We build hydraulic press brakes with a 3,200 mm bending length and need a six-axis backgauge with two towers. Job shops bend tapered parts, narrow tabs and stepped flanges on these presses, so each finger must move along the bend line, in depth and in height independently of the other. The operator pushes the sheet against the fingers by hand or from a crane, and sometimes hard. A rising flange may catch a finger. The finger must then give way upward and return by itself.

We need 120 units a year, for two-shift work in scale, dust and oil mist at 5 to 40 °C. The works cost should be about €16,000 without amplifiers. These stand in our cabinet, which also supplies 24 V; the unit should plug in at one place. Stopping follows IEC 60204-1, category 1.

The unit stands on two press brackets, 2,464 mm apart between centres. Each has two M12 threaded holes, 608 mm apart in depth.

The maker is a general machine builder with sheet metal, machining, welding, heat treatment and painting. It can also buy castings, forgings, extrusions, mouldings and standard machine elements.

| Need | Target or limit |
|---|---|
| Travel of each finger: along, depth, height | 1,700, 750, 250 mm |
| Speed, same order | 750, 500, 200 mm/s |
| Repeatability: depth; along and height | 0.05 mm; 0.2 mm |
| Sheet resting on one finger | 20 kg |
| Sheet bump on one finger, in depth | 3,300 N |
| Closest finger centres | 160 mm or less |
| Height of sheet rest above bracket faces | all of 850 to 1,070 mm |
| Clear width between press side frames | 2,700 mm |
| Overall depth, fingers forward | 1,800 mm or less |
| Mass | 650 kg or less |

---

**What the bump does to a tall tower**

The 20 kg sheet is only 196 N. The 3,300 N bump governs, because it acts at the top of the tower. With the finger raised fully, the gauge face is about 1,140 mm above the unit's underside, so every slide below it sees a large tilting moment. I size for that position.

**Which axis carries which**

One option is a cross beam on two depth slides, with both fingers running along it. It needs fewer parts, but the fingers then differ in depth only if the beam skews. Tapered parts rule it out. I put the long axis at the bottom: two towers share one pair of Z rails, and each carries its own X beam, carriage and R column.

The Z rails lie 900 mm apart on a welded ladder frame. The bump acts about 910 mm above their blocks, so it loads or lifts each rail by 3,300 × 910 / 900 = 3.3 kN. Two size 30 blocks per rail take this easily.

A cast bed would damp better, but it needs a large pattern for 120 units a year. Stock tube serves the cost aim and keeps the mass down. The long beams are 100 × 120 × 5 mm and the cross members 80 × 80 × 3 mm.

With the carriages forward, each tower puts about 1.35 kN on the front beam. Two towers at mid-span would bend it by 0.84 mm between its inner jack screws. An 80 mm square tube welded underneath cuts that to 0.3 mm. The front beam gets it because its sag is magnified at a finger reaching ahead of it. The rear beam stays plain.

**Driving 1,700 mm, and driving 0.05 mm**

For Z, I first consider ball screws. Two independent towers need two of them, each over 1,700 mm long, side by side and with end bearings clear of the other tower. One line of module 2 rack serves both towers instead. A 750 W servo, an 8:1 reducer and a 20-tooth pinion give 2.39 × 8 / 0.020 × 0.9 = 860 N, and 785 mm/s at 3,000 rpm.

The same drive is wrong for X. Tooth backlash of 0.04 mm plus 3 arcmin in the reducer, 0.017 mm at the pinion, is already over 0.05 mm, and the sheet pushes straight into that play. X gets a preloaded 25 × 20 ball screw. Its bearings are 1,110 mm apart, so it whirls at about 3,200 rpm; 500 mm/s needs 1,500. A 24:48 toothed belt lets the Z servo do this job too, which saves a motor type. Force is 2.39 × 2 × 2π × 0.9 / 0.020 = 1,350 N rated and 4,050 N peak, so the motor can hold the bump briefly.

For R, a screw below the column has no room: at the lowest position the column's foot is 22.5 mm above the saddles. A rack on the column's rear face meets a pinion on the carriage. A 400 W servo with 20:1 gives about 1,100 N. The column and finger, about 31 kg, plus the sheet need 500 N. This axis alone can fall, so it alone has a holding brake.

**Guides that must not slip sideways**

About the X screw, the bump's moment is 3,300 × 783 mm = 2,580 N m. The carriage's blocks are 160 mm apart, so each end takes 16 kN sideways. On R the blocks are 100 mm apart, and the upper pair takes about 18 kN. One block may have to carry this alone, so with a factor of 1.5 the R blocks need a static rating of 27 kN. The usual size 20 blocks barely reach that before preload is counted, so the maker's rating must be checked before release, or longer blocks taken. X uses size 25.

I don't trust screw friction with such forces. A welded shoulder backs each X and R rail on its outer side, and a raised land on the carriage backs the blocks on their inner side. Two fixed shoulders and a fixed land would either jam or rattle, since rails and blocks scatter by 0.1 mm a side. Each land is therefore ground to its own measured gap, less 0.04 mm. The price is that carriage, beam and column stay together as a set. The Z rails have shoulders too, but on their front side, where they only align the rails. There the bump is held by the friction of M8 screws every 80 mm, which is enough for 3.3 kN.

The column is an 80 × 180 × 5 mm tube with its deep side along the bump. Above the upper blocks it bends with 3,300 × 440 = 1,450 N m, which gives 13 MPa and 0.05 mm of spring. Stiffness sets the section here, and strength has plenty in hand.

**A finger that yields upward only**

The arm hinges on a 10 mm pin and lies on a lip of the finger's body. The gauge faces are below the pin, so a bump presses the arm down. A rising flange lifts it. A spring return would work, but springs tire and collect scale; gravity is enough if the arm cannot pass its balance point. A flat heel stops it at 85°, about 10° short.

An M8 trim screw behind the body takes the bump at 3,300 / 32.8 mm² = 100 MPa. The body slides 3 mm forward and 2 mm back to align the two fingers, then two screws clamp it. Base, body and arm are milled from C45. Tip and pin wear, so they are hardened 42CrMo4.

**Two towers on one track**

Narrow parts need fingers close together, yet the towers must never meet. Each front saddle carries a bumper ahead of the front beam. The buffers touch with finger centres 138 mm apart, whatever X and R do. A gap switch trips 70 mm earlier. At full speed a tower has about 54 J and stops in 6 mm of delay plus 54 J / 2,580 N = 21 mm, so two closing towers need 54 mm. Inside the switch zone they creep at 50 mm/s.

**Making it**

At 120 units a year I avoid tooling. Tubes and bars are sawn, plates are cut by laser or plasma, and covers are 1.5 mm sheet, laser cut and bent. Frame, X beams, carriages and columns are welded and stress-relieved before their seats are ground; otherwise the ground seats would let go of the weld stress and bow. Saddles, drive plates and bearing plates are milled from flat bar. Guides, racks, screws, reducers, servos, belts and drag chains are bought.

**Cables, assembly and service**

One 16B connector under the rear beam feeds both towers. Motor cables are up to 7.5 mm thick and want 7.5 diameters of bend, so the Z chains turn at 56 mm radius. A second chain on each X beam serves the carriage. The R motor rides on the carriage and needs no third chain.

The frame gets its rails and racks first. Each tower in turn then gets its blocks and saddles. Each X beam is swung about one dowel until X is square to Z, and clamped. Carriage, X motor and Z drive follow, then the Z chain and the rear cover. Column, R drive, tower cover and X chain complete the tower, and the end stops close the track. Slots and jack screws set each mesh and the belt tension. A hole in the carriage plate lets a grease gun reach the ball nut.

**Check against the brief**

- Travel: met, 1,700, 750 and 250 mm. A finger has its full 1,700 mm only while the other tower stands at its own outer end, and the last 66 mm then lie in the switch zone, at creep speed.
- Speed: met outside the switch zone. Z and R have reserve, at 785 and 314 mm/s; X reaches 500 mm/s at exactly 3,000 rpm and has none.
- Repeatability: to be tested on all axes. The finger's pin has 0.04 mm of play in both body and arm, together 0.08 mm in depth against 0.05 mm, so it needs a closer fit first.
- 20 kg on a finger: met; R has twice the force needed.
- 3,300 N bump: met by calculation, except for the R blocks' open rating. The pin is highest, at about 480 MPa with the bump on the lower gauge face; hardened 42CrMo4 yields at about 900 MPa. The screw pulley's key sees 73 MPa of a usual 100 MPa. The first unit gets a bump test.
- Finger centres: met, 138 mm at buffer contact, at creep speed.
- Rest height: met, 835 to 1,085 mm.
- Width: met, 2,614 mm, leaving 43 mm a side.
- Depth: met, 1,600 mm.
- Mass: planned at 500 kg; adding up the parts gives about 563 kg. Both are under 650; to be weighed.
- Mounting and supply: met, bracket holes at 2,464 × 608 mm and one connector.
- Stop of category 1: to be tested with the amplifiers and relay in the press's cabinet. The relay now drops R's torque and brake supply together; the brake must close first, or the column sinks.
- Finger yields and falls back: to be tested with scale in the hinge.
- Cost: not costed; the parts list has to be priced against €16,000. Stock tube, untooled sheet and one servo type for Z and X serve it.
- Two shifts in scale, dust and oil mist at 5 to 40 °C: not shown. The lives of guides, screws and racks and the ratings of motors and switches have to be worked out.

Weak spots remain. Rails and racks are open to scale and rely on wipers and cleaning; unless their life proves enough, they need covers. New X or R guides mean measuring the gap again and matching the land. The plain rear beam can sag about 0.7 mm with both towers at its middle. The tilt also moves a raised finger 0.7 × 910 / 900 = 0.7 mm in depth. This repeats with both towers' positions, so the controller must correct height and depth from these, or the rear beam needs a stiffener too.

design.py (build123d, millimetres) builds the pieces and their assembly, and ends with product, the parts list, where each made piece names the folder of its shop programs. Its other words: bodies: what moves as one, the first standing still; joins: how the copies of a body hold; joints: a tree, each at 0 in the pose drawn; stops: copies that meet at the end of a range; loops: pins that close a linkage; couples: gears, screws, belts and cables; cables: drawn only; order: each copy with the way it comes from, and how far; show: about six seconds of the product at work; stands: false if it is held, hung or bolted down; mounted: what a wall, door or bench holds; part_of: the larger machine; yearly: how many are made in a year; spec: the ratings, loads, sizes and flows of such a product; drives: what moves each axis; tools: tool points with their payload; tolerances: datums, sizes and fits that matter, by piece. Part 1 of 4:

FILE: design.py
"""Six-axis twin-tower backgauge of a press brake.

x runs along the bend line (the Z axes), +y points to the dies (the X axes), z is up (the R axes).
Tower sizes are those of the left tower; their x counts inboard from the X beam's guide face.
"""
import math
from collections import defaultdict, namedtuple

from build123d import *


X, Y, Z = Vector(1, 0, 0), Vector(0, 1, 0), Vector(0, 0, 1)
CUT = Mode.SUBTRACT

# Screws, by thread: class 10.9, fitted with thread locker
PITCH = {4: 0.7, 5: 0.8, 6: 1, 8: 1.25, 12: 1.75, 16: 2}
TAP_DRILL = {4: 3.3, 5: 4.2, 6: 5, 8: 6.8, 16: 14}
CLEAR = {4: 4.5, 5: 5.5, 6: 6.6, 8: 9, 12: 16}
WIDE = {5: 6.5, 6: 7.5}  # holes that take up the scatter of bent and welded covers
COUNTERBORE = {4: 8, 5: 9.5, 6: 11, 8: 14}
CAP_HEAD = {4: (7, 3), 5: (8.5, 4), 6: (10, 5), 8: (13, 6), 12: (18, 10), 16: (24, 14)}  # across, key
WASHER_D, WASHER_T = {6: 12, 8: 16}, 1.6  # ISO 7089, 300 HV, under each screw that clamps a setting
CORNER_R, RELIEF_R = 5.5, 8  # inside corners of small and large pockets
DRILL_PAST = 3  # pitches of drilled hole under a blind thread
PLUG_FIT, STEEL_FIT = 0.06, 0.01  # interference of plastic pins, caps and bushes, and of m6 dowels and k5 journals

# Profile rail guides, square blocks to ISO 12090
Guide = namedtuple("Guide", "rail_w rail_h pitch screw sink height width length body across along thread depth skirt")
Z_GUIDE = Guide(28, 26, 80, 8, 12, 45, 60, 97, 70, 40, 40, 8, 10, 6)
X_GUIDE = Guide(23, 22, 60, 6, 9, 40, 48, 84, 58, 35, 35, 6, 8, 5.5)
R_GUIDE = Guide(20, 17.5, 60, 5, 8.5, 30, 44, 77, 50, 32, 36, 5, 6, 4.5)
Z_RAIL_L, X_RAIL_L, R_RAIL_L = 2510, 1050, 460
Z_RAIL_BUTT, BUTT_W, BUTT_DEPTH = -1185, 1, 0.5  # two butted lengths, as one piece
Z_STROKE, X_STROKE, R_STROKE = 1700, 750, 250
# From full speed, with 8 ms of delay and then peak force, Z (54 J) stops in 27, X (26 J) in 10.3 and R (2 J) in 2.3.
SWITCH_TRIP, Z_OVERTRAVEL, X_OVERTRAVEL, R_OVERTRAVEL = 2, 32, 14, 10  # from the end of a stroke to its switch and to its buffer
# Rails and blocks scatter by 0.1 a side, so each land is ground to the gap measured between its own blocks, less this play.
LAND_PLAY, LAND_RELIEF = 0.04, (2.5, 0.5)  # between a carriage's land and the blocks on its two sides, and the wheel's groove at its foot
EDGE_BREAK = 0.5  # ground onto the edges of the end plates
GRIND = 0.5  # what is ground off a seat after welding
SHOULDER_W, SHOULDER_T = 8 - GRIND, 3  # a rail's shoulder is a welded strip, as the seats are too long for the mill

# Racks and pinions, module 2 at 20 degrees
MODULE, PRESSURE, PINION_TEETH = 2, 20, 20
TOOTH, PINION_R = math.pi * MODULE, MODULE * PINION_TEETH / 2
RACK_W, RACK_BACK, RACK_HOLE = 24, 22, 14  # back and holes count from the pitch line
Rack = namedtuple("Rack", "teeth screws spacing dowels butts")  # spacing, dowels and butts count in teeth
Z_RACK = Rack(400, 20, 20, (-195, -45, -35, 115, 125, 195), (-40, 120))  # three racks of 160, 160 and 80 teeth, butted, as one piece
R_RACK = Rack(80, 7, 10, (-35, 35), ())

# Frame
FRAME_L, RAIL_Y, FRAME_TOP = 2600, 450, 200
BEAM_W, BEAM_H, WALL, BEAM_CAP_T = 100, 120, 5, 5
BEAM_L, BEAM_UNDER = FRAME_L - 2 * BEAM_CAP_T, FRAME_TOP - BEAM_H
CROSS, CROSS_WALL, CROSS_X, CROSS_Z = 80, 3, 1100, 124
CROSS_L, STIFFENER_L = 2 * RAIL_Y - BEAM_W, 2270
WELD_VENT = 6  # in each tube that welding closes
END_PLATE_W, END_PLATE_L, END_PLATE_T, END_PLATE_X = 150, 900, 20, 1232
JACK_X, MOUNT_Y, JACK_OUT, END_WINDOW, END_WINDOW_Y = 53, (-330, 278), 12, (26, 36), -40
SEAT_W, SEAT_T, RACK_SEAT_Z = 70, 7.5, (-11, 14)  # the rack's seat counts from its screws, and ends above the pinion's teeth
Z_SHOULDER_L = Z_RAIL_L - 10
Z_RAIL_Z, Z_PITCH_LINE = FRAME_TOP + SEAT_T, 159
RACK_Y = -RAIL_Y - BEAM_W / 2 - SEAT_T
STOP_L, STOP_H, STOP_BEVEL = 40, 62, 8
STOP_X = (Z_RAIL_L + STOP_L) / 2
BUFFER_D, BUFFER_L, BUFFER_FACE, BUFFER_STROKE, BUFFER_STUD = 28, 26, 18, 12, 9
R_BUFFER_D, R_BUFFER_L, R_BUFFER_FACE = 20, 20, 16
FLAG_L, FLAG_T, FLAG_H, FLAG_TOP = 70, 10, 60, 217

# Chain tray and cable entry
TRAY_L, TRAY_W, TRAY_H, TRAY_T, TRAY_Y, TRAY_GATE = 2020, 110, 45, 3, -688, 70
TRAY_ARM_W, TRAY_ARM_T, TRAY_ARM_X, TRAY_ARM_Y, TRAY_ARM_Z, TRAY_ARM_FLANGE = 80, 8, 500, -490, 14, 70
ENTRY_W, ENTRY_FOOT_W, ENTRY_FOOT_D, ENTRY_Z = 134, 200, 80, 40
ENTRY_WINDOW, ENTRY_WINDOW_R = (82, 35), 3  # panel cut-out for a housing of size 16B
SLEEVE, SLEEVE_R, SLEEVE_T, SLEEVE_L = (54, 30), 7, 1, 110
CONNECTOR_W, FRAME_EARTH_X, EARTH_LUG_T, EARTH_LUG_L, EARTH_BARREL = 120, 110, 1, 18, 6

# Saddles and X beam
TOWER_X = {1: 398, 2: 464}  # from the frame's middle to each X beam's guide face
SADDLE_T, SADDLE_X, Z_BLOCK_X, SADDLE_OUT, SADDLE_IN = 20, 48, 80, 185, 132  # its ends count from the middle of its blocks
NOTCH_L, NOTCH_W = 52, 80  # the end stop enters this notch in saddle and foot
SADDLE_SHOULDER_W, SADDLE_SHOULDER_H, Z_SWITCH_X = 8, 4, (64, 84)
SADDLE_TOP = Z_RAIL_Z + Z_GUIDE.height + SADDLE_T
REAR_SADDLE_Y, FRONT_SADDLE_Y = (-83, 65), (-65, 75)  # edges, from the rail
DRIVE_SEAT_STOCK = 2  # milled off the rear saddle's rear edge, which holds the Z pinion square to its rack
Z_END = STOP_X - STOP_L / 2 - BUFFER_L - Z_OVERTRAVEL - (SADDLE_OUT - NOTCH_L - SADDLE_X)  # a guide face at the outer end of its stroke
FLAG_X = Z_END + SWITCH_TRIP - SADDLE_X - Z_SWITCH_X[1] + FLAG_L / 2
FOOT_W, FOOT_T, FOOT_IN, FOOT_EDGE = 130, 10 - GRIND, 49, 12
X_BEAM_W, X_BEAM_H, X_BEAM_L, X_BEAM_Y, X_CAP_T = 100, 150, 1051, 70, 15 - GRIND
X_AXIS_Z = SADDLE_TOP + FOOT_T + X_BEAM_H / 2
X_REAR, X_FRONT = X_BEAM_Y - X_BEAM_L / 2 - X_CAP_T, X_BEAM_Y + X_BEAM_L / 2 + X_CAP_T
X_STRIP_Z, STRIP_T, X_RAIL_Z = (-13, 19), 5.5, 48

# Servos and reducers
Servo = namedtuple("Servo", "square pilot circle screw shaft out length key sockets")  # sockets count from the rear end
SERVO_750 = Servo(80, 70, 90, 6, 19, 35, 130, 6, dict(power=55, encoder=15))
SERVO_400 = Servo(60, 50, 70, 5, 14, 30, 155, 5, dict(power=71, brake=43, encoder=15))
SERVO_FLANGE, SOCKET_D, SOCKET_L, PLUG_L = 8, 15, 10, 28
REDUCER_SQUARE, REDUCER_PILOT, REDUCER_CIRCLE, REDUCER_SHAFT, REDUCER_OUT, REDUCER_KEY = 90, 80, 100, 22, 40, 6
Z_REDUCER_L, Z_RATIO, R_REDUCER_L, R_RATIO = 115, 8, 140, 20
HUB_D, HUB_L = 34, 10
MESH_SLOT, JACK_PIN = 3, 8

# Z drive
Z_DRIVE_X, Z_DRIVE_Z = 78, Z_PITCH_LINE - PINION_R
Z_PLATE_W, Z_PLATE_T, Z_PLATE_DOWN = 150, 15, 54
Z_PLATE_Y = -RAIL_Y + REAR_SADDLE_Y[0] - Z_PLATE_T
Z_SLOT_X, Z_SLOT_Z, Z_SLOT_SINK = (-60, -25, 25, 60), SADDLE_TOP - SADDLE_T / 2 - Z_DRIVE_Z, 9
Z_SLOT_SINK_W = WASHER_D[8] + 1
Z_PLATE_UP = Z_SLOT_Z + 20

# X drive
SCREW_X, SCREW_D, SCREW_LEAD, SCREW_END_D, SCREW_KEY = 27, 25, 20, 12, 4  # the long lead keeps the screw well under its whirling speed
BEARING_BORE, BEARING_D, BEARING_W, BEARING_RING, BEARING_LIP, BEARING_FLOAT = 17, 40, 12, 24.4, 34, 2.5
BEARING_NIP = 0.1  # the thrust pair stands out of its seat, so that the retainer clamps it
FIXED_PLATE_T, FLOAT_PLATE_T, BEARING_PLATE_H, NOSE_X, NOSE_H = 30, 20, 120, 41, 60
RETAINER_D, RETAINER_T, RETAINER_CIRCLE, LOCK_NUT_L = 60, 5, 50, 12
BELT_PITCH, BELT_W, BELT_T, BELT_CENTRES, PULLEY_W, PULLEY_TAP_L = 5, 15, 2, 80, 21, 9
PULLEY_TEETH = {"Motor pulley": 24, "Screw pulley": 48}
PULLEY_D = {name: teeth * BELT_PITCH / math.pi - 1.14 for name, teeth in PULLEY_TEETH.items()}  # over the teeth of an HTD 5M pulley
SPACER_H, SPACER_L, SPACER_IN, SPACER_Z, SPACER_SCREW_X = 20, 36, 44, (-50, 50), (-8, 22)  # x counts from the motor's axis
X_MOTOR_PLATE_T, X_MOTOR_PLATE_X, TRUNK_NOTCH = 12, (-58, 47), (14, 20)
BELT_SLOT, BELT_SLOT_X, BELT_PIN_X, BELT_PIN_SLOT_W = 5, (-22, 36), -40, JACK_PIN + 0.2
FIXED_FACE_Y = X_REAR - FIXED_PLATE_T
X_MOTOR_X, X_MOTOR_Y = SCREW_X - BELT_CENTRES, FIXED_FACE_Y - SPACER_L - X_MOTOR_PLATE_T
PULLEY_Y = FIXED_FACE_Y - SPACER_L + 1
NUT_D, NUT_L, NUT_FLANGE, NUT_FLATS, NUT_FLANGE_T, NUT_CIRCLE = 40, 58, 62, 48, 12, 51  # DIN 69051 nut, 25 x 20
HOUSING_W, HOUSING_L, HOUSING_H, HOUSING_Y, HOUSING_BEVEL = 49, 45, 70, -220, 5
NIPPLE_D, NIPPLE_L, GREASE_HOLE = 6, 12, 18

# X carriage
CARRIAGE_Y, CARRIAGE_L, X_PLATE_T, X_PLATE_H, X_BLOCK_Y = -205, 250, 20, 147, 80
X_PLATE_X = STRIP_T + X_GUIDE.height
NUT_POCKET, NUT_POCKET_DEPTH, X_LAND, R_LAND = (90, 74), 8, 4, 5
RIB_W, RIB_T, RIB_L, RIB_TOP = 50, 15, 400, 765.5
RIB_X = X_PLATE_X + X_PLATE_T + RIB_W / 2
R_FACE_X, CARRIAGE_REAR = RIB_X + RIB_W / 2, CARRIAGE_Y - CARRIAGE_L / 2
R_PLATE_T, R_PLATE_H, R_GUIDE_Z, R_BLOCK_Z = 15, 300, 650, 50
R_PLATE_W = CARRIAGE_L - 2 * RIB_T
TOP_BAR_W, TOP_BAR_L, TOP_BAR_T, TOP_SCREW_Y = 40, 180, 16, (-307, -192)
R_STOP_OUT, R_STOP_W, R_STOP_H, R_BUFFER_X = 27, 50, 20, 16

# R column and drive
COLUMN_W, COLUMN_D, COLUMN_FOOT, COLUMN_L, R_RAIL_Y = 80, 180, 425, 528.5, 63
COLUMN_X = R_FACE_X + R_GUIDE.height + STRIP_T + COLUMN_W / 2
TOP_PLATE_W, TOP_PLATE_L, TOP_PLATE_T, TOP_PLATE_Y = 110, 240, 24.5, -335
FINGER_Z = COLUMN_FOOT + COLUMN_L + TOP_PLATE_T
R_RACK_X, R_RACK_Z, R_SEAT_W, R_SEAT_TOP = 1, 664, 50, 920  # the pitch line counts from the column's middle
LUG_OUT, LUG_W, LUG_H, R_DOWN = 22, 60, 15, 130
R_DRIVE_X, R_DRIVE_Z, R_MOTOR_PLATE_T, R_MOTOR_PLATE_H = COLUMN_X + R_RACK_X - PINION_R, 640, 12, 130
R_DRIVE_Y, R_PAD_Z = CARRIAGE_REAR + GRIND - R_MOTOR_PLATE_T, R_DRIVE_Z - R_MOTOR_PLATE_H / 2 - 5  # the rear rib is ground from here up
R_SLOT_GRID, SIDE_SCREW_Z = (24, 90), (-35, 0, 54)
JACK_BLOCK_W, JACK_BLOCK_H, JACK_BLOCK_X, JACK_BLOCK_SPAN, R_JACK_L = 15, 44, -16, 28, 20  # x counts from the rib's middle
SWITCH_D, SWITCH_L, SWITCH_GAP = 8, 45, 1
FLAT_SWITCH, FLAT_SWITCH_TAIL, FLAT_SWITCH_EYE, FLAT_SWITCH_HOLES = (10, 60, 25), 5, 46, 14  # tail and eye count from the holes
GAP_SWITCH, GAP_SWITCH_AT, GAP_PLATE_T, GAP_PLATE_Y, GAP_PLATE_Z = (12, 20, 46), (-25, 0), 5, (-35, 10), (-45, 25)
R_STRIP_W = 35
SENSOR_BOX, SENSOR_BOX_HOLES, PORT_PITCH = (30, 84, 18), 70, 20
BEAM_BOX_Y, BEAM_BOX_Z, WALL_BUSH_Y = 554, X_AXIS_Z - 30, 480  # on the X beam's outer side

# Bumpers, ahead of the front beam: with their buffers pressed right in, the top plates still stand 4 apart
BUMPER_AT = Vector(SADDLE_X + SADDLE_IN, RAIL_Y + FRONT_SADDLE_Y[1], SADDLE_TOP)  # the front saddle's corner
BUMPER_NOSE = COLUMN_X + TOP_PLATE_W / 2 + 2 - (BUFFER_L - BUFFER_STROKE) - BUMPER_AT.X
BUMPER_T, BUMPER_ROOT, BUMPER_H, BUMPER_STEP, BUMPER_HEEL, BUMPER_BUFFER_Z, BUMPER_SWITCH_Z = 20, 116, 150, 70, 40, -85, -127
DOWEL_SLOT, DOWEL_SLOT_W = 1, 8.04  # the second dowel lies in a slot, which takes up the scatter of their distance

# Finger
FINGER_W, BACK_PLATE_T, BACK_PLATE_H, BACK_PLATE_BEVEL = 90, 15, 50, 4
BASE_L, BASE_H, BASE_FLOOR, BASE_CHANNEL, BASE_WALL_L, BASE_LOW = 195, 46, 22, 44, 85, 30
BODY_W, BODY_H, BODY_L, BODY_LIP, BODY_NECK, BODY_CHEEK, TRIM_GAP, TRIM_Z = 66, 40, 182, 203, 24.5, (145, 9), 12, 15
TONGUE_W = BASE_CHANNEL - 0.2
PIVOT_Y, PIVOT_Z, PIVOT_D, FORK_W, FORK_Y = 168, 30, 10, 30, 138
CLAMP_Y, CLAMP_SPAN, TRIM, CLAMP_POCKET, CLAMP_SINK = 83, 30, 6, (22, 58), 12
GUARD_W, GUARD_T, GUARD_H = 62, 10, 12
ARM_W, ARM_H, ARM_L, TANG_L, ARM_WINDOW, ARM_WINDOW_Y = 50, 26, 155, 23, (26, 28), (44, 82, 120)
TANG_W, FLIP, ARM_TOP = FORK_W - 0.2, 85, 6  # the arm's top counts from the pivot
ARM_UNDER, TANG_TOP = ARM_TOP - ARM_H, BODY_H - PIVOT_Z
TIP_W, TIP_L, TIP_H, LEDGE_L, LEDGE_H = 80, 30, 33, 20, 10
TIP_GROOVE, TIP_GROOVE_SINK, TIP_GRIND, TIP_KEY, TIP_BEVEL = 6, 2, 0.2, 3, ARM_TOP + 1
PIN_D, PIN_HEAD_D, PIN_HEAD_T, PIN_END, CLIP_GROOVE, CLIP_T = PIVOT_D - 0.04, 14, 3, 4, 8, 1

# Covers
SHEET, VENT_W = 1.5, 7
REAR_COVER_AT = Vector(37, -885, 248)  # the inner corner of the step, on the rear face
TALL_W, TALL_H, STEP_W, STEP_H, REAR_COVER_D = 155, 254, 145, 188, 335
UPPER_VENT_L, UPPER_VENT_X, UPPER_VENT_Z = 100, -73, (39, 101, 163, 225)
LOWER_VENT_L, LOWER_VENT_X, LOWER_VENT_Z, VENT_PAIR = 60, (-98, -12, 90), (-39, -103, -167), 14
SIDE_VENT_L, SIDE_VENT_Y, SIDE_VENT_Z, SIDE_VENT_ANGLE = 46, (179, 243, 307), 107, -52
COVER_NOTCH, COVER_TAB, CHAIN_DOOR = (12, 105, 12), (42, 124), (115, 183)
WING = [(2, 0), (132, 0), (132, 36), (8, 185), (0, 185), (0, 2)]
STEP_SCREW_X, STEP_SCREW_Y = 32, -567
TOWER_COVER_AT = Vector(176, -517, RIB_TOP + TOP_BAR_T + SHEET)  # the seam, at the top of the rear face
SEAM, COVER_R, TOWER_COVER_H = 1.5, 10, 226
OUTER_W, INNER_W, OUTER_L, INNER_L, COLUMN_CUT = TOWER_COVER_AT.X - RIB_X + RIB_W / 2 + SHEET, 58, 371, 190, 56
HOOD_OUTER_W, HOOD_INNER_W, HOOD_H, HOOD_L, HOOD_LAND = 97, 53, 164, 205, 6
HOOD_AT = TOWER_COVER_AT - Z * (TOWER_COVER_H - HOOD_H / 2)
HOOD_VENT_L, HOOD_VENT_W, HOOD_VENT_X, HOOD_VENT_Z, HOOD_VENT_Y = 52, 6, -49, (-62, -22, -2, 18, 58), (-108, -146, -184)
STRAP_L, STRAP_W, STRAP_T, STRAP_X = 64, 14, 3, -45

# Drag chains and their brackets
Chain = namedtuple("Chain", "pitch width height bar bend limit holes")
Z_CHAIN, X_CHAIN = Chain(45, 95, 42, 16, 47, 50, 50), Chain(60, 64, 50, 22, 67, 70, 28)
CHEEK_T, BAR_T, CHAIN_PIN_D, CHAIN_PLAY = 8, 5, 14, 0.2
CABLE_CLAMP_L, CABLE_CLAMP_GAP = 8, 7.9
Z_LINKS, X_LINKS = {1: 32, 2: 34}, 22
Z_CHAIN_START, Z_CHAIN_END, Z_CHAIN_TOP = 60, 38, 215
X_CHAIN_X, X_CHAIN_START, X_CHAIN_END, X_CHAIN_TOP = -32, -468, -345, 561
BRACKET_T, BRACKET_L, BRACKET_LIP = 5, 190, 28
CHAIN_ARM_OUT, CHAIN_ARM_H, CHAIN_ARM_D, ARM_BLOCK_L, ARM_BLOCK_H, ARM_BLOCK_WALL, ARM_BLOCK_Z = 158, 38, 110, 72, 25, 2.5, 512


# ---------------------------------------------------------------- features that many pieces share

Holes = namedtuple("Holes", "kind size along depth points sink", defaults=[0])
Fold = namedtuple("Fold", "plane line thickness radius")  # the middle line of a bent sheet, and its inside radius
HOLES, FOLDS = {}, {}


def row(count, pitch):
    return [(k - (count - 1) / 2) * pitch for k in range(count)]


def grid(a, b):
    return [(p, q) for p in row(2, a) for q in row(2, b)]


def square_on(circle):
    return grid(circle / math.sqrt(2), circle / math.sqrt(2))


def rail_row(guide, length):
    return row(int((length - 30) // guide.pitch) + 1, guide.pitch)


def block(x, y, z, mode=Mode.ADD):
    """A box; each size is (from, to), or a length centred on the origin."""
    spans = [sorted(s) if isinstance(s, tuple) else (-s / 2, s / 2) for s in (x, y, z)]
    with Locations(tuple(low for low, high in spans)):
        Box(*(high - low for low, high in spans), align=Align.MIN, mode=mode)


def rod(d, start, end, along=Z, at=((0, 0, 0),), mode=Mode.ADD):
    with Locations(*(Plane(Vector(p) + along * (start + end) / 2, z_dir=along) for p in at)):
        Cylinder(d / 2, abs(end - start), mode=mode)


def cone_cut(d, start, height, along, at):
    with Locations(*(Plane(Vector(p) + along * start, z_dir=along) for p in at)):
        Cone(d / 2, 0, height, align=(Align.CENTER, Align.CENTER, Align.MIN), mode=CUT)


def drill(piece):
    """Cuts the holes that are listed for the piece."""
    for kind, size, along, depth, points, sink in HOLES[piece].values():
        rod(CLEAR[size] if kind == "clear" else WIDE[size] if kind == "wide" else size, 0, depth, along, points, CUT)
        if sink:
            rod(COUNTERBORE[size], 0, sink, along, points, CUT)
        if kind == "blind tap":
            rod(TAP_DRILL[size], 0, depth + DRILL_PAST * PITCH[size], along, points, CUT)
        if kind == "blind ream":
            cone_cut(size, depth, 0.3 * size, along, points)


def tube_section(plane, width, height, wall):
    with BuildSketch(plane) as section:
        RectangleRounded(width, height, 2 * wall)
        RectangleRounded(width - 2 * wall, height - 2 * wall, wall, mode=CUT)
    return section.sketch


def bent_section(piece, start=0):
    plane, line, thickness, radius = FOLDS[piece]
    with BuildSketch(plane.offset(start)) as section:
        with BuildLine():
            FilletPolyline(*line, radius=radius + thickness / 2)
        trace(line_width=thickness)
    return section.sketch


def right_hand(piece):
    with BuildPart() as part:
        add(piece)
        mirror(about=Plane.YZ, mode=Mode.REPLACE)
    return part.part


# ---------------------------------------------------------------- guides and racks (bought)

for name, guide, length in (("Z rail", Z_GUIDE, Z_RAIL_L), ("X rail", X_GUIDE, X_RAIL_L), ("R rail", R_GUIDE, R_RAIL_L)):
    HOLES[name] = dict(seat=Holes("clear", guide.screw, -Z, guide.rail_h, [(x, 0, guide.rail_h) for x in rail_row(guide, length)], guide.sink))
    HOLES[name[0] + " block"] = dict(top=Holes("tap", guide.thread, -Z, guide.depth, [(x, y, guide.height) for x, y in grid(guide.along, guide.across)]))
for name, rack in (("Z rack", Z_RACK), ("R rack", R_RACK)):
    HOLES[name] = dict(
        seat=Holes("clear", 6, Y, RACK_W, [(x, -RACK_W, RACK_HOLE) for x in row(rack.screws, rack.spacing * TOOTH)], 7),
        dowels=Holes("ream", 6, Y, RACK_W, [(k * TOOTH, -RACK_W, RACK_HOLE) for k in rack.dowels]))


def rail_section(guide, play=0):
    w, h = guide.rail_w / 2 + play, guide.rail_h
    side = [(w, 0), (w, 0.3 * h), (w - 3, 0.42 * h), (w - 3, 0.58 * h), (w, 0.72 * h), (w, 0.9 * h), (w - 2.5, h + play)]
    with BuildSketch(Plane.YZ) as section:
        Polygon(*side, *((-y, z) for y, z in reversed(side)), align=None)
    return section.sketch


def make_rail(name, guide, length, butt=None):
    with BuildPart() as part:
        extrude(rail_section(guide), length / 2, both=True)
        if butt:
            block((butt - BUTT_W / 2, butt + BUTT_W / 2), guide.rail_w, (0, guide.rail_h), CUT)
            extrude(rail_section(guide, -BUTT_DEPTH), length / 2, both=True)
        drill(name)
    return part.part


def make_block(name, guide):
    with BuildPart() as part:
        block(guide.body, guide.width, (guide.skirt, guide.height))
        block(guide.length, guide.width - 2, (guide.skirt, guide.height - 1))  # ball returns and wipers
        rod(6, 0, guide.length / 2 + 3, X, [(0, 0, guide.height - 6)])  # grease nipple
        extrude(rail_section(guide, 0.05), guide.length, both=True, mode=CUT)
        drill(name)
    return part.part


def make_rack(name, rack):
    lean = math.tan(math.radians(PRESSURE))
    end, floor = rack.teeth * TOOTH / 2, 1.25 * MODULE
    root, tip = TOOTH / 4 + floor * lean, TOOTH / 4 - MODULE * lean
    tooth = [(-root, floor), (-tip, -MODULE), (tip, -MODULE), (root, floor)]
    with BuildPart() as part:
        with BuildSketch(Plane.XZ):
            teeth = [(at + x, z) for at in row(rack.teeth, TOOTH) for x, z in tooth]
            Polygon((-end, RACK_BACK), (-end, floor), *teeth, (end, floor), (end, RACK_BACK), align=None)
        extrude(amount=RACK_W)
        for k in rack.butts:
            block((k * TOOTH - BUTT_W / 2, k * TOOTH + BUTT_W / 2), (-RACK_W, BUTT_DEPTH - RACK_W), (0, RACK_BACK), CUT)
        drill(name)
    return part.part


def make_pinion():
    base, backlash = PINION_R * math.cos(math.radians(PRESSURE)), 0.04
    involute = lambda r: math.tan(math.acos(base / r)) - math.acos(base / r)
    half = lambda r: (TOOTH / 2 - backlash) / 2 / PINION_R + involute(PINION_R) - involute(max(r, base))
    flank = lambda r, side: (r * math.cos(half(r)), side * r * math.sin(half(r)))
    root, tip = PINION_R - 1.25 * MODULE, PINION_R + MODULE
    with BuildSketch() as tooth:
        with BuildLine():
            for side in (-1, 1):
                Spline(*(flank(base + (tip - base) * k / 4, side) for k in range(5)))
            Polyline(flank(base, -1), flank(root - 1, -1), flank(root - 1, 1), flank(base, 1))
            Line(flank(tip, -1), flank(tip, 1))
        make_face()
    with BuildPart() as part:
        with BuildSketch(Plane.XY.offset(HUB_L)):
            Circle(root)
            with PolarLocations(0, PINION_TEETH):
                add(tooth.sketch)
        extrude(amount=RACK_W)
        rod(HUB_D, 0, HUB_L)
        keyed_bore(REDUCER_SHAFT, REDUCER_KEY, HUB_L + RACK_W)
        drill("Pinion")
    return part.part


HOLES["Pinion"] = dict(lock=Holes("tap", 5, X, (HUB_D - REDUCER_SHAFT) / 2 + 0.5, [(-HUB_D / 2, 0, HUB_L / 2)]))

# ---------------------------------------------------------------- frame

STOP_SCREWS = [(-10, -22), (10, -22), (0, 22)]
SEAT_SCREWS = [(x, 0) for x in rail_row(Z_GUIDE, Z_RAIL_L)] + [(end + x, y) for end in (-STOP_X, STOP_X) for x, y in STOP_SCREWS]
RACK_SCREWS, RACK_DOWELS = ([p[0] for p in HOLES["Z rack"][use].points] for use in ("seat", "dowels"))
ARM_SCREWS = [(x, y + 42) for x, y in grid(50, 30)]
FLAG_SCREWS = [(x, 15 - FLAG_H) for x in row(2, 36)]

BEAM_VENT_Z = CROSS_Z - FRAME_TOP + BEAM_H / 2  # the long beams vent through the middle cross member
HOLES["Rear beam"] = dict(
    vent=Holes("drill", WELD_VENT, -Y, WALL, [(0, BEAM_W / 2, BEAM_VENT_Z)]),
    seat=Holes("tap", 8, -Z, WALL, [(x, y, BEAM_H / 2) for x, y in SEAT_SCREWS]),
    rack=Holes("tap", 6, Y, WALL, [(x, -BEAM_W / 2, Z_PITCH_LINE + RACK_HOLE - FRAME_TOP + BEAM_H / 2) for x in RACK_SCREWS]),
    earth=Holes("tap", 5, Z, WALL, [(FRAME_EARTH_X, -20, -BEAM_H / 2)]),
    tray=Holes("tap", 5, Z, WALL, [(arm + x, TRAY_ARM_Y + RAIL_Y + y, -BEAM_H / 2) for arm in row(3, TRAY_ARM_X) for x, y in ARM_SCREWS]))
HOLES["Front beam"] = dict(
    vent=Holes("drill", WELD_VENT, Y, WALL, [(0, -BEAM_W / 2, BEAM_VENT_Z)]),
    seat=HOLES["Rear beam"]["seat"],
    flags=Holes("tap", 5, -Y, WALL, [(end + x, BEAM_W / 2, FLAG_TOP + z - FRAME_TOP + BEAM_H / 2) for end in (-FLAG_X, FLAG_X) for x, z in FLAG_SCREWS]))


def long_beam(name):
    with BuildPart() as part:
        extrude(tube_section(Plane.YZ, BEAM_W, BEAM_H, WALL), BEAM_L / 2, both=True)
        drill(name)
    return part.part


def make_rear_beam():
    return long_beam("Rear beam")


def make_front_beam():
    return long_beam("Front beam")


def make_beam_cap():
    with BuildPart() as part:
        with BuildSketch(Plane.YZ):
            RectangleRounded(BEAM_W, BEAM_H, 2 * WALL)
        extrude(amount=BEAM_CAP_T / 2, both=True)
    return part.part


def make_stiffener():
    with BuildPart() as part:
        extrude(tube_section(Plane.YZ, CROSS, CROSS, CROSS_WALL), STIFFENER_L / 2, both=True)  # its open ends are deburred by hand
    return part.part


HOLES["Cross member"] = dict(vent=Holes("drill", WELD_VENT, Z, CROSS_WALL, [(0, 0, -CROSS / 2)]))


def make_cross_member():
    with BuildPart() as part:
        extrude(tube_section(Plane.XZ, CROSS, CROSS, CROSS_WALL), CROSS_L / 2, both=True)
        drill("Cross member")
    return part.part


HOLES["End plate"] = dict(
    jacks=Holes("tap", 16, -Z, END_PLATE_T, [(x, y, 0) for x in (-JACK_X, JACK_X) for y in MOUNT_Y]),
    clamps=Holes("clear", 12, -Z, END_PLATE_T, [(0, y, 0) for y in MOUNT_Y]),
    dowels=Holes("drill", 9.8, -Z, END_PLATE_T, [(x, y, 0) for x, y in zip((JACK_X / 2, -JACK_X / 2), MOUNT_Y)]))  # reamed with the press after levelling


def make_end_plate():
    with BuildPart() as part:
        with BuildSketch():
            Rectangle(END_PLATE_W, END_PLATE_L)
            with Locations((0, END_WINDOW_Y)):
                RectangleRounded(*END_WINDOW, CORNER_R, mode=CUT)
        extrude(amount=-END_PLATE_T)
        chamfer([edge for face in part.faces().filter_by(Axis.Z) for edge in face.outer_wire().edges()], EDGE_BREAK)
        drill("End plate")
    return part.part


HOLES["Z rail seat"] = dict(rail=Holes("tap", 8, -Z, SEAT_T, [(x, y, SEAT_T) for x, y in SEAT_SCREWS]))
HOLES["Z rack seat"] = dict(
    rack=Holes("tap", 6, Y, SEAT_T, [(x, -SEAT_T, 0) for x in RACK_SCREWS]),
    dowels=Holes("ream", 6, Y, SEAT_T, [(x, -SEAT_T, 0) for x in RACK_DOWELS]))


def make_z_rail_seat():
    with BuildPart() as part:
        block(BEAM_L, SEAT_W, (0, SEAT_T))
        block(Z_SHOULDER_L, (Z_GUIDE.rail_w / 2, SEAT_W / 2), (0, SEAT_T + GRIND))  # unground under the shoulder
        drill("Z rail seat")
    return part.part


def rail_shoulder(guide, length):
    """The datum that a rail is pushed against before its screws are tightened."""
    with BuildPart() as part:
        block(length, (guide.rail_w / 2, guide.rail_w / 2 + SHOULDER_W), (GRIND, GRIND + SHOULDER_T))
    return part.part


def make_z_rail_shoulder():
    return rail_shoulder(Z_GUIDE, Z_SHOULDER_L)


def make_z_rack_seat():
    with BuildPart() as part:
        block(BEAM_L, (-SEAT_T, 0), RACK_SEAT_Z)
        drill("Z rack seat")
    return part.part


Z_BUFFER_Z = STOP_H - BUFFER_FACE / 2
HOLES["End stop"] = dict(
    seat=Holes("clear", 8, -Z, STOP_H, [(x, y, STOP_H) for x, y in STOP_SCREWS], 24),
    buffer=Holes("blind tap", 6, -X, 12, [(STOP_L / 2, 0, Z_BUFFER_Z)]),
    other_end=Holes("blind tap", 6, X, 12, [(-STOP_L / 2, 0, Z_BUFFER_Z)]))


def make_end_stop():
    with BuildPart() as part:
        block(STOP_L, SEAT_W, (0, STOP_H))
        chamfer(part.edges().filter_by(Axis.X).group_by(Axis.Z)[-1], STOP_BEVEL)
        drill("End stop")
    return part.part


HOLES["Switch flag"] = dict(beam=Holes("clear", 5, -Y, FLAG_T, [(x, FLAG_T, z) for x, z in FLAG_SCREWS]))


def make_switch_flag():
    with BuildPart() as part:
        block(FLAG_L, (0, FLAG_T), (-FLAG_H, 0))
        drill("Switch flag")
    return part.part


TRAY_SIDE = (TRAY_W - TRAY_T) / 2
FOLDS["Chain tray"] = Fold(Plane.YZ, [(-TRAY_SIDE, TRAY_H), (-TRAY_SIDE, TRAY_T / 2), (TRAY_SIDE, TRAY_T / 2), (TRAY_SIDE, TRAY_H)], TRAY_T, TRAY_T)
HOLES["Chain tray"] = dict(chains=Holes("tap", 5, -Z, TRAY_T, [(x, y, TRAY_T) for x, y in grid(2 * Z_CHAIN_START + Z_CHAIN.pitch, Z_CHAIN.holes)]))


def make_chain_tray():
    with BuildPart() as part:
        extrude(bent_section("Chain tray"), TRAY_L / 2, both=True)
        block(TRAY_GATE, (TRAY_W / 2 - 3 * TRAY_T, TRAY_W), (0, TRAY_H), CUT)  # the cables come in here
        drill("Chain tray")
    return part.part


TRAY_OUT = TRAY_Y - TRAY_ARM_Y
for name, t, radius, reach, level in (("Tray arm", TRAY_ARM_T, 1.5 * TRAY_ARM_T, TRAY_OUT + TRAY_W / 2, TRAY_ARM_Z), ("Cable entry plate", TRAY_T, TRAY_T, TRAY_OUT - ENTRY_FOOT_D / 2, TRAY_T / 2)):
    FOLDS[name] = Fold(Plane.YZ, [(reach, level), (t / 2, level), (t / 2, BEAM_UNDER - t / 2), (TRAY_ARM_FLANGE, BEAM_UNDER - t / 2)], t, radius)
    HOLES[name] = dict(beam=Holes("clear", 5, Z, t, [(x, y, BEAM_UNDER - t) for x, y in ARM_SCREWS]))
CONNECTOR_SCREWS = grid(103, 32)  # bulkhead housing of size 16B
HOLES["Cable entry plate"].update(
    connector=Holes("clear", 4, Y, TRAY_T, [(x, 0, ENTRY_Z + z) for x, z in CONNECTOR_SCREWS]),
    chains=Holes("tap", 5, -Z, TRAY_T, [(x, TRAY_OUT + y, z) for x, y, z in HOLES["Chain tray"]["chains"].points]))


def make_tray_arm():
    with BuildPart() as part:
        extrude(bent_section("Tray arm"), TRAY_ARM_W / 2, both=True)
        drill("Tray arm")
    return part.part


def make_cable_entry_plate():
    with BuildPart() as part:
        extrude(bent_section("Cable entry plate"), ENTRY_W / 2, both=True)
        block(ENTRY_FOOT_W, (TRAY_OUT - ENTRY_FOOT_D / 2, TRAY_OUT + ENTRY_FOOT_D / 2), (0, TRAY_T))  # doubles the tray's floor for the chains' screws
        with BuildSketch(Plane.XZ):
            with Locations((0, ENTRY_Z)):
                RectangleRounded(*ENTRY_WINDOW, ENTRY_WINDOW_R)
        extrude(amount=-TRAY_T, mode=CUT)
        drill("Cable entry plate")
    return part.part


# ---------------------------------------------------------------- saddles, X beam and Z drive

FOOT_SCREWS = [(x, y) for x in (FOOT_EDGE - SADDLE_OUT, FOOT_IN - FOOT_EDGE) for y in row(2, FOOT_W - 2 * FOOT_EDGE)]
SADDLE_SHOULDER_Y = (Z_GUIDE.width / 2, Z_GUIDE.width / 2 + SADDLE_SHOULDER_W)
SADDLE_SLOPE = [(FOOT_IN, REAR_SADDLE_Y[1]), (SADDLE_IN, SADDLE_SHOULDER_Y[1] + 1)]
BUMPER_SCREW_X, BUMPER_DOWEL_X = ([x - BUMPER_ROOT / 2 for x in row(2, span)] for span in (48, 96))
GAP_SWITCH_Z, BUSH_D = row(2, 30), 16
SADDLE_HOLES = dict(
    blocks=Holes("clear", 8, -Z, SADDLE_T, [(at + x, y, 0) for at in (-Z_BLOCK_X, Z_BLOCK_X) for x, y in grid(Z_GUIDE.along, Z_GUIDE.across)], 9),
    foot=Holes("tap", 8, -Z, SADDLE_T, [(x, y, 0) for x, y in FOOT_SCREWS]),
    dowel=Holes("ream", 8, -Z, SADDLE_T, [(FOOT_IN - FOOT_EDGE, 0, 0)]))
HOLES["Rear saddle"] = dict(
    SADDLE_HOLES,
    drive=Holes("blind tap", 8, Y, 20, [(Z_DRIVE_X - SADDLE_X + x, REAR_SADDLE_Y[0], -SADDLE_T / 2) for x in Z_SLOT_X]),
    jack_pin=Holes("blind ream", JACK_PIN, Y, 14, [(Z_DRIVE_X - SADDLE_X, REAR_SADDLE_Y[0], -SADDLE_T / 2)]))
HOLES["Front saddle"] = dict(
    SADDLE_HOLES,
    switches=Holes("fine tap", SWITCH_D, -Z, SADDLE_T, [(x, (BEAM_W + FLAG_T) / 2, 0) for x in Z_SWITCH_X]),
    bumper=Holes("blind tap", 8, -Y, 18, [(SADDLE_IN + x, FRONT_SADDLE_Y[1], -SADDLE_T / 2) for x in BUMPER_SCREW_X]),
    bumper_dowels=Holes("blind ream", 8, -Y, 13, [(SADDLE_IN + x, FRONT_SADDLE_Y[1], -SADDLE_T / 2) for x in BUMPER_DOWEL_X]))


def stop_notch():
    with BuildSketch() as notch:
        with Locations((-SADDLE_OUT, 0)):
            RectangleRounded(2 * NOTCH_L, NOTCH_W, RELIEF_R)
    return notch.sketch


def saddle(name, edges, slope=None):
    with BuildPart() as part:
        block((-SADDLE_OUT, SADDLE_IN), edges, (-SADDLE_T, 0))
        block((-SADDLE_OUT, SADDLE_IN), SADDLE_SHOULDER_Y, (-SADDLE_T - SADDLE_SHOULDER_H, 0))  # the datum of its two blocks
        extrude(stop_notch(), -SADDLE_T - SADDLE_SHOULDER_H, mode=CUT)
        if slope:
            with BuildSketch():
                Polygon(*slope, (SADDLE_IN, edges[1]), align=None)
            extrude(amount=-SADDLE_T, mode=CUT)
        drill(name)
    return part.part


def make_rear_saddle_left():
    return saddle("Rear saddle", REAR_SADDLE_Y, SADDLE_SLOPE)


def make_rear_saddle_right():
    return right_hand(make_rear_saddle_left())


def make_front_saddle_left():
    return saddle("Front saddle", FRONT_SADDLE_Y)


def make_front_saddle_right():
    return right_hand(make_front_saddle_left())


HOLES["Bumper"] = dict(
    saddle=Holes("clear", 8, -Y, BUMPER_T, [(x, BUMPER_T / 2, -SADDLE_T / 2) for x in BUMPER_SCREW_X]),
    dowel=Holes("ream", 8, -Y, BUMPER_T, [(BUMPER_DOWEL_X[0], BUMPER_T / 2, -SADDLE_T / 2)]),
    slot=Holes("drill", 7.8, -Y, BUMPER_T, [(BUMPER_DOWEL_X[1], BUMPER_T / 2, -SADDLE_T / 2)]),
    buffer=Holes("blind tap", 6, -X, 12, [(BUMPER_NOSE, 0, BUMPER_BUFFER_Z)]),
    switch=Holes("blind tap", 4, -X, 8, [(BUMPER_NOSE, 0, BUMPER_SWITCH_Z + z) for z in GAP_SWITCH_Z]))


def make_bumper():
    with BuildPart() as part:
        with BuildSketch(Plane.XZ) as outline:
            Polygon((-BUMPER_ROOT, 0), (-BUMPER_ROOT, -BUMPER_HEEL), (0, -BUMPER_H), (BUMPER_NOSE, -BUMPER_H), (BUMPER_NOSE, -BUMPER_STEP), (0, -BUMPER_STEP), (0, 0), align=None)
            fillet(outline.vertices().sort_by_distance((0, -BUMPER_STEP))[0], RELIEF_R)
        extrude(amount=BUMPER_T / 2, both=True)
        drill("Bumper")
        with BuildSketch(Plane.XZ):  # the round hole takes the buffer's push, and the slot's flanks its moment
            with Locations((BUMPER_DOWEL_X[1], -SADDLE_T / 2)):
                SlotCenterToCenter(DOWEL_SLOT, DOWEL_SLOT_W)
        extrude(amount=BUMPER_T / 2, both=True, mode=CUT)
    return part.part


HOLES["X beam foot"] = dict(
    saddle=Holes("clear", 8, -Z, FOOT_T, [(x, y, FOOT_T) for x, y in FOOT_SCREWS]),
    dowel=Holes("ream", 8, -Z, FOOT_T, [(FOOT_IN - FOOT_EDGE, 0, FOOT_T)]))


def make_x_beam_foot():
    with BuildPart() as part:
        block((-SADDLE_OUT, FOOT_IN), FOOT_W, (0, FOOT_T))
        extrude(stop_notch(), FOOT_T, mode=CUT)
        drill("X beam foot")
    return part.part


HOLES["X beam"] = dict(
    rails=Holes("tap", 6, -X, WALL, [(X_BEAM_W / 2, y, z) for z in (-X_RAIL_Z, X_RAIL_Z) for y in rail_row(X_GUIDE, X_RAIL_L)]),
    box=Holes("tap", 4, X, WALL, [(-X_BEAM_W / 2, BEAM_BOX_Y - X_BEAM_Y + y, BEAM_BOX_Z - X_AXIS_Z) for y in row(2, SENSOR_BOX_HOLES)]),
    cable=Holes("drill", BUSH_D, X, WALL, [(-X_BEAM_W / 2, WALL_BUSH_Y - X_BEAM_Y, BEAM_BOX_Z - X_AXIS_Z)]),
    earth=Holes("tap", 5, -Z, WALL, [(x, 15 - X_BEAM_L / 2, X_BEAM_H / 2) for x in (-35, -22)]),
    chain=Holes("tap", 5, -Z, WALL, [(X_BEAM_W / 2 + X_CHAIN_X + x, X_CHAIN_START + X_CHAIN.pitch / 2 - X_BEAM_Y, X_BEAM_H / 2) for x in row(2, X_CHAIN.holes)]))
HOLES["X rail seat"] = dict(rail=Holes("tap", 6, -X, STRIP_T, [(STRIP_T, y, 0) for y in rail_row(X_GUIDE, X_RAIL_L)]))

def make_x_beam_left():
    with BuildPart() as part:
        extrude(tube_section(Plane.XZ, X_BEAM_W, X_BEAM_H, WALL), X_BEAM_L / 2, both=True)
        drill("X beam")
    return part.part


def make_x_beam_right():
    return right_hand(make_x_beam_left())


def make_x_rail_seat():
    with BuildPart() as part:
        block((0, STRIP_T), X_RAIL_L, X_STRIP_Z)
        block((0, STRIP_T + GRIND), X_RAIL_L, (X_GUIDE.rail_w / 2, X_STRIP_Z[1]))  # unground under the shoulder
        drill("X rail seat")
    return part.part


def make_x_rail_shoulder():
    return rail_shoulder(X_GUIDE, X_RAIL_L)  # backs the rail's outer side, as the carriage's land does the blocks' inner side


CAP_SCREWS, CAP_CABLE_X = grid(60, 50), -35
HOLES["X beam cap"] = dict(
    plate=Holes("tap", 8, Y, X_CAP_T, [(x, -X_CAP_T / 2, z) for x, z in CAP_SCREWS]),
    cable=Holes("drill", BUSH_D + 1, Y, X_CAP_T, [(CAP_CABLE_X, -X_CAP_T / 2, 0)]))


def make_x_beam_cap():
    with BuildPart() as part:
        with BuildSketch(Plane.XZ):
            RectangleRounded(X_BEAM_W, X_BEAM_H, 2 * WALL)
        extrude(amount=X_CAP_T / 2, both=True)
        drill("X beam cap")
    return part.part


CAP_X = -X_BEAM_W / 2 - SCREW_X  # the X beam's middle, seen from the ball screw
X_BUFFER_X, X_SWITCH_Z = X_PLATE_X + X_PLATE_T / 2 - SCREW_X, -16
X_SWITCH_BACK = FLAT_SWITCH_EYE - BUFFER_L - X_OVERTRAVEL + SWITCH_TRIP


def bearing_plate_holes(face, inward):
    return dict(
        cap=Holes("clear", 8, inward, abs(face), [(CAP_X + x, face, z) for x, z in CAP_SCREWS], abs(face) - 11),
        switch=Holes("blind tap", 4, -X, 8, [(NOSE_X, -inward.Y * X_SWITCH_BACK, a + b) for a, b in grid(2 * X_SWITCH_Z, FLAT_SWITCH_HOLES)]),  # a pair for each tower
        buffer=Holes("blind tap", 6, -inward, 12, [(X_BUFFER_X, 0, z) for z in (-X_SWITCH_Z, X_SWITCH_Z)]),  # one for each tower
        retainer=Holes("blind tap", 4, inward, 10, [(x, face, z) for x, z in square_on(RETAINER_CIRCLE)]))


HOLES["Fixed bearing plate"] = dict(
    bearing_plate_holes(-FIXED_PLATE_T, Y),
    cable=Holes("drill", BUSH_D, Y, FIXED_PLATE_T, [(CAP_X + CAP_CABLE_X, -FIXED_PLATE_T, 0)]),
    spacers=Holes("blind tap", 6, Y, 14, [(x - BELT_CENTRES, -FIXED_PLATE_T, z) for x in SPACER_SCREW_X for z in SPACER_Z]))
HOLES["Floating bearing plate"] = bearing_plate_holes(FLOAT_PLATE_T, -Y)


def bearing_plate_outline():
    side = [(CAP_X - X_BEAM_W / 2, -BEARING_PLATE_H / 2), (-SCREW_X, -BEARING_PLATE_H / 2), (NOSE_X, -NOSE_H / 2)]
    with BuildSketch(Plane.XZ) as outline:
        Polygon(*side, *((x, -z) for x, z in reversed(side)), align=None)
    return outline.sketch


def seat_bore(d, start, end, along):
    """A bore with a lead-in at its start."""
    rod(d, start, end, along, mode=CUT)
    with Locations(Plane(along * start, z_dir=along)):
        Cone(d / 2 + 0.5, d / 2, 0.5, align=(Align.CENTER, Align.CENTER, Align.MIN), mode=CUT)


def make_fixed_bearing_plate():
    with BuildPart() as part:
        extrude(bearing_plate_outline(), FIXED_PLATE_T, dir=-Y)
        seat_bore(BEARING_D, -FIXED_PLATE_T, 2 * BEARING_W - BEARING_NIP - FIXED_PLATE_T, Y)  # H7 for a matched pair of 7203 bearings, back to back
        rod(BEARING_LIP, -FIXED_PLATE_T, 0, Y, mode=CUT)
        drill("Fixed bearing plate")
    return part.part


def make_floating_bearing_plate():
    with BuildPart() as part:
        extrude(bearing_plate_outline(), FLOAT_PLATE_T, dir=Y)
        seat_bore(BEARING_D, -FLOAT_PLATE_T, BEARING_W + 2 * BEARING_FLOAT - FLOAT_PLATE_T, -Y)  # H7 for a 6203 bearing, which slides with the beam's tolerance and as the screw warms
        rod(BEARING_LIP, 0, FLOAT_PLATE_T, Y, mode=CUT)
        drill("Floating bearing plate")
    return part.part


HOLES["Bearing retainer"] = dict(plate=Holes("clear", 4, -Z, RETAINER_T, [(x, y, RETAINER_T) for x, y in square_on(RETAINER_CIRCLE)]))


def make_bearing_retainer():
    with BuildPart() as part:
        rod(RETAINER_D, 0, RETAINER_T)
        rod(BEARING_LIP, 0, RETAINER_T, mode=CUT)
        drill("Bearing retainer")
    return part.part


SPACER_OUT = X_MOTOR_X - (REAR_COVER_AT.X - TALL_W + SHEET)  # the spacers carry the rear cover's outer wall
HOLES["Motor spacer"] = dict(
    seat=Holes("clear", 6, Y, SPACER_L, [(x, 0, 0) for x in SPACER_SCREW_X], 17),
    plate=Holes("blind tap", 6, Y, 14, [(x, 0, 0) for x in BELT_SLOT_X]),
    jack_pin=Holes("blind ream", JACK_PIN, Y, 14, [(BELT_PIN_X, 0, 0)]),
    cover=Holes("blind tap", 5, X, 11, [(-SPACER_OUT, SPACER_L / 2, 0)]))


def make_motor_spacer():
    with BuildPart() as part:
        block((-SPACER_OUT, SPACER_IN), (0, SPACER_L), SPACER_H)
        drill("Motor spacer")
    return part.part


BELT_SLOTS, BELT_PINS = [(x, z) for x in BELT_SLOT_X for z in SPACER_Z], [(BELT_PIN_X, z) for z in SPACER_Z]
BELT_JACK_DEPTH = BELT_PIN_X - JACK_PIN / 2 - X_MOTOR_PLATE_X[0]
HOLES["X motor plate"] = dict(
    motor=Holes("tap", 6, Y, X_MOTOR_PLATE_T, [(x, 0, z) for x, z in square_on(SERVO_750.circle)]),
    jacks=Holes("tap", 6, X, BELT_JACK_DEPTH, [(X_MOTOR_PLATE_X[0], X_MOTOR_PLATE_T / 2, z) for z in SPACER_Z]))


def make_x_motor_plate():
    with BuildPart() as part:
        block(X_MOTOR_PLATE_X, (0, X_MOTOR_PLATE_T), BEARING_PLATE_H)
        seat_bore(SERVO_750.pilot, 0, X_MOTOR_PLATE_T, Y)  # pilot of an 80-frame servo
        with BuildSketch(Plane.XZ):
            for width, spots in ((CLEAR[6], BELT_SLOTS), (BELT_PIN_SLOT_W, BELT_PINS)):  # slots that tension the belt
                with Locations(*spots):
                    SlotCenterToCenter(BELT_SLOT, width)
            with Locations((X_MOTOR_PLATE_X[0], 0)):  # the sensor trunk passes here
                RectangleRounded(2 * TRUNK_NOTCH[0], TRUNK_NOTCH[1], CORNER_R)
        extrude(amount=-X_MOTOR_PLATE_T, mode=CUT)
        drill("X motor plate")
    return part.part


BRACKET_UNDER, BRACKET_TOP = Z_CHAIN_TOP - Z_CHAIN.height / 2 - BRACKET_T, REAR_COVER_AT.Z - SHEET
BRACKET_H, BRACKET_SCREW_X = BRACKET_TOP - BRACKET_UNDER, row(2, 100)
HOLES["Z drive plate"] = dict(
    reducer=Holes("clear", 6, -Y, Z_PLATE_T, [(x, Z_PLATE_T, z) for x, z in square_on(REDUCER_CIRCLE)], 7),
    bracket=Holes("tap", 6, Y, Z_PLATE_T, [(x, 0, BRACKET_UNDER + BRACKET_H / 2 - Z_DRIVE_Z) for x in BRACKET_SCREW_X]),
    jack=Holes("tap", 6, -Z, Z_PLATE_UP - Z_SLOT_Z - JACK_PIN / 2, [(0, Z_PLATE_T / 2, Z_PLATE_UP)]))


def make_z_drive_plate():
    with BuildPart() as part:
        block(Z_PLATE_W, (0, Z_PLATE_T), (-Z_PLATE_DOWN, Z_PLATE_UP))
        seat_bore(REDUCER_PILOT, 0, Z_PLATE_T, Y)  # pilot of a 90-frame reducer
        for width, depth, places in ((CLEAR[8], Z_PLATE_T, (0, *Z_SLOT_X)), (Z_SLOT_SINK_W, Z_SLOT_SINK, Z_SLOT_X)):
            with BuildSketch(Plane.XZ):  # slots that set the mesh
                with Locations(*((x, Z_SLOT_Z) for x in places)):
                    SlotCenterToCenter(MESH_SLOT, width, rotation=90)
            extrude(amount=-depth, mode=CUT)
        drill("Z drive plate")
    return part.part


FOLDS["Z chain bracket"] = Fold(
    Plane.YZ, [(-BRACKET_L, BRACKET_T / 2), (-BRACKET_T / 2, BRACKET_T / 2), (-BRACKET_T / 2, BRACKET_H - BRACKET_T / 2), (-BRACKET_LIP, BRACKET_H - BRACKET_T / 2)], BRACKET_T, BRACKET_T)
HOLES["Z chain bracket"] = dict(
    plate=Holes("clear", 6, Y, BRACKET_T, [(x, -BRACKET_T, BRACKET_H / 2) for x in BRACKET_SCREW_X]),
    chain=Holes("tap", 5, -Z, BRACKET_T, [(x, TRAY_Y - Z_PLATE_Y + y, BRACKET_T) for x, y in grid(2 * (Z_DRIVE_X - Z_CHAIN_END) + Z_CHAIN.pitch, Z_CHAIN.holes)]),
    cover=Holes("tap", 5, -Z, BRACKET_T, [(x, STEP_SCREW_Y - Z_PLATE_Y, BRACKET_H) for x in (-STEP_SCREW_X, STEP_SCREW_X)]))


def make_z_chain_bracket():
    with BuildPart() as part:
        extrude(bent_section("Z chain bracket"), Z_PLATE_W / 2, both=True)
        drill("Z chain bracket")
    return part.part


# ---------------------------------------------------------------- X carriage

NUT_SCREWS = [(NUT_CIRCLE / 2 * math.sin(math.radians(a)), NUT_CIRCLE / 2 * math.cos(math.radians(a))) for a in (-45, 0, 45, 135, 180, 225)]
HOUSING_FACE = X_PLATE_X + NUT_POCKET_DEPTH - SCREW_X
HOUSING_SCREWS = [(HOUSING_L / 2 + y, z) for y, z in grid(24, 54)]
HOLES["Nut housing"] = dict(
    nut=Holes("blind tap", 6, Y, 10, [(x, 0, z) for x, z in NUT_SCREWS]),
    carriage=Holes("blind tap", 8, -X, 15, [(HOUSING_FACE, y, z) for y, z in HOUSING_SCREWS]))


def make_nut_housing():
    with BuildPart() as part:
        block((HOUSING_FACE - HOUSING_W, HOUSING_FACE), (0, HOUSING_L), HOUSING_H)
        chamfer(part.edges().filter_by(Axis.Y).group_by(Axis.X)[0], HOUSING_BEVEL)  # clears the rail seats and their welds
        seat_bore(NUT_D, 0, HOUSING_L, Y)
        drill("Nut housing")
    return part.part


X_BLOCKS, X_LAND_W = grid(2 * X_BLOCK_Y, 2 * X_RAIL_Z), 2 * X_RAIL_Z - X_GUIDE.width - LAND_PLAY
HOLES["Carriage plate"] = dict(
    blocks=Holes("clear", 6, -X, X_PLATE_T, [(X_PLATE_T, a + y, b + z) for a, b in X_BLOCKS for y, z in grid(X_GUIDE.along, X_GUIDE.across)], 7),
    housing=Holes("clear", 8, -X, X_PLATE_T, [(X_PLATE_T, HOUSING_Y - CARRIAGE_Y + y, z) for y, z in HOUSING_SCREWS]),
    grease=Holes("drill", GREASE_HOLE, -X, X_PLATE_T, [(X_PLATE_T, HOUSING_Y - CARRIAGE_Y - NUT_FLANGE_T / 2, 0)]))  # a grease gun reaches the ball nut


def make_carriage_plate():
    with BuildPart() as part:
        block((0, X_PLATE_T), CARRIAGE_L, X_PLATE_H)
        block((0, LAND_RELIEF[1]), CARRIAGE_L, X_LAND_W + 2 * LAND_RELIEF[0], CUT)
        block((-X_LAND, LAND_RELIEF[1]), CARRIAGE_L, X_LAND_W)  # the blocks bear on this land when the sheet bumps
        with BuildSketch(Plane.YZ):
            RectangleRounded(*NUT_POCKET, RELIEF_R)
        extrude(amount=NUT_POCKET_DEPTH, both=True, mode=CUT)
        drill("Carriage plate")
    return part.part


ARM_BLOCK_X, OUTER_SCREW_Z, ARM_CABLE_Z = row(2, 26), (615, 740), X_CHAIN_TOP - 15
HOLES["Rear rib"] = dict(
    drive=Holes("tap", 8, Y, RIB_T, [(x, -RIB_T / 2, R_DRIVE_Z - RIB_TOP + z) for x, z in grid(*R_SLOT_GRID)]),
    jack=Holes("tap", 6, Y, RIB_T, [(x, -RIB_T / 2, R_DRIVE_Z - RIB_TOP + z) for x, z in grid(2 * JACK_BLOCK_X, JACK_BLOCK_SPAN)]),  # a pair for each tower
    arm=Holes("tap", 6, Y, RIB_T, [(x, -RIB_T / 2, ARM_BLOCK_Z - RIB_TOP) for x in ARM_BLOCK_X]),
    earth=Holes("tap", 5, Y, RIB_T, [(0, -RIB_T / 2, ARM_CABLE_Z - RIB_TOP)]),
    cover=Holes("blind tap", 5, X, 11, [(-RIB_W / 2, 0, z - RIB_TOP) for z in OUTER_SCREW_Z]),
    other_cover=Holes("blind tap", 5, -X, 11, [(RIB_W / 2, 0, z - RIB_TOP) for z in OUTER_SCREW_Z]))


def make_front_rib():
    with BuildPart() as part:
        block(RIB_W, RIB_T, (-RIB_L, 0))
    return part.part


def make_rear_rib():
    with BuildPart() as part:
        block(RIB_W, RIB_T, (-RIB_L, 0))
        block(RIB_W, (-RIB_T, GRIND - RIB_T / 2), (R_PAD_Z - RIB_TOP, 0), CUT)  # ground seat of the R drive
        drill("Rear rib")
    return part.part


R_BLOCKS, R_STOP_Y, R_BOX_Z = grid(2 * R_RAIL_Y, 2 * R_BLOCK_Z), row(2, 32), -130
R_LAND_W = 2 * R_RAIL_Y - R_GUIDE.width - LAND_PLAY
R_LUG_Z = R_STOP_H / 2 + R_BUFFER_L + R_OVERTRAVEL + LUG_H / 2  # a stop lug's middle at the end of the stroke
R_SWITCH_Z = R_LUG_Z - LUG_H / 2 - SWITCH_TRIP
R_SWITCH_TAIL = R_FACE_X + R_GUIDE.height + STRIP_T - LUG_OUT - SWITCH_GAP - SWITCH_L
HOLES["Guide plate"] = dict(
    blocks=Holes("clear", 5, X, R_PLATE_T + R_LAND, [(-R_PLATE_T, a + y, b + z) for a, b in R_BLOCKS for y, z in grid(R_GUIDE.across, R_GUIDE.along)]),
    stop=Holes("clear", 8, X, R_PLATE_T + R_LAND, [(-R_PLATE_T, y, 0) for y in R_STOP_Y]),
    switches=Holes("fine tap", SWITCH_D, X, R_PLATE_T + R_LAND, [(-R_PLATE_T, 0, z) for z in (-R_SWITCH_Z, R_SWITCH_Z)]),
    box=Holes("blind tap", 4, X, 10, [(-R_PLATE_T, 0, R_BOX_Z + z) for z in row(2, SENSOR_BOX_HOLES)]))
R_PLATE_Z = (RIB_TOP - R_GUIDE_Z - R_PLATE_H, RIB_TOP - R_GUIDE_Z)
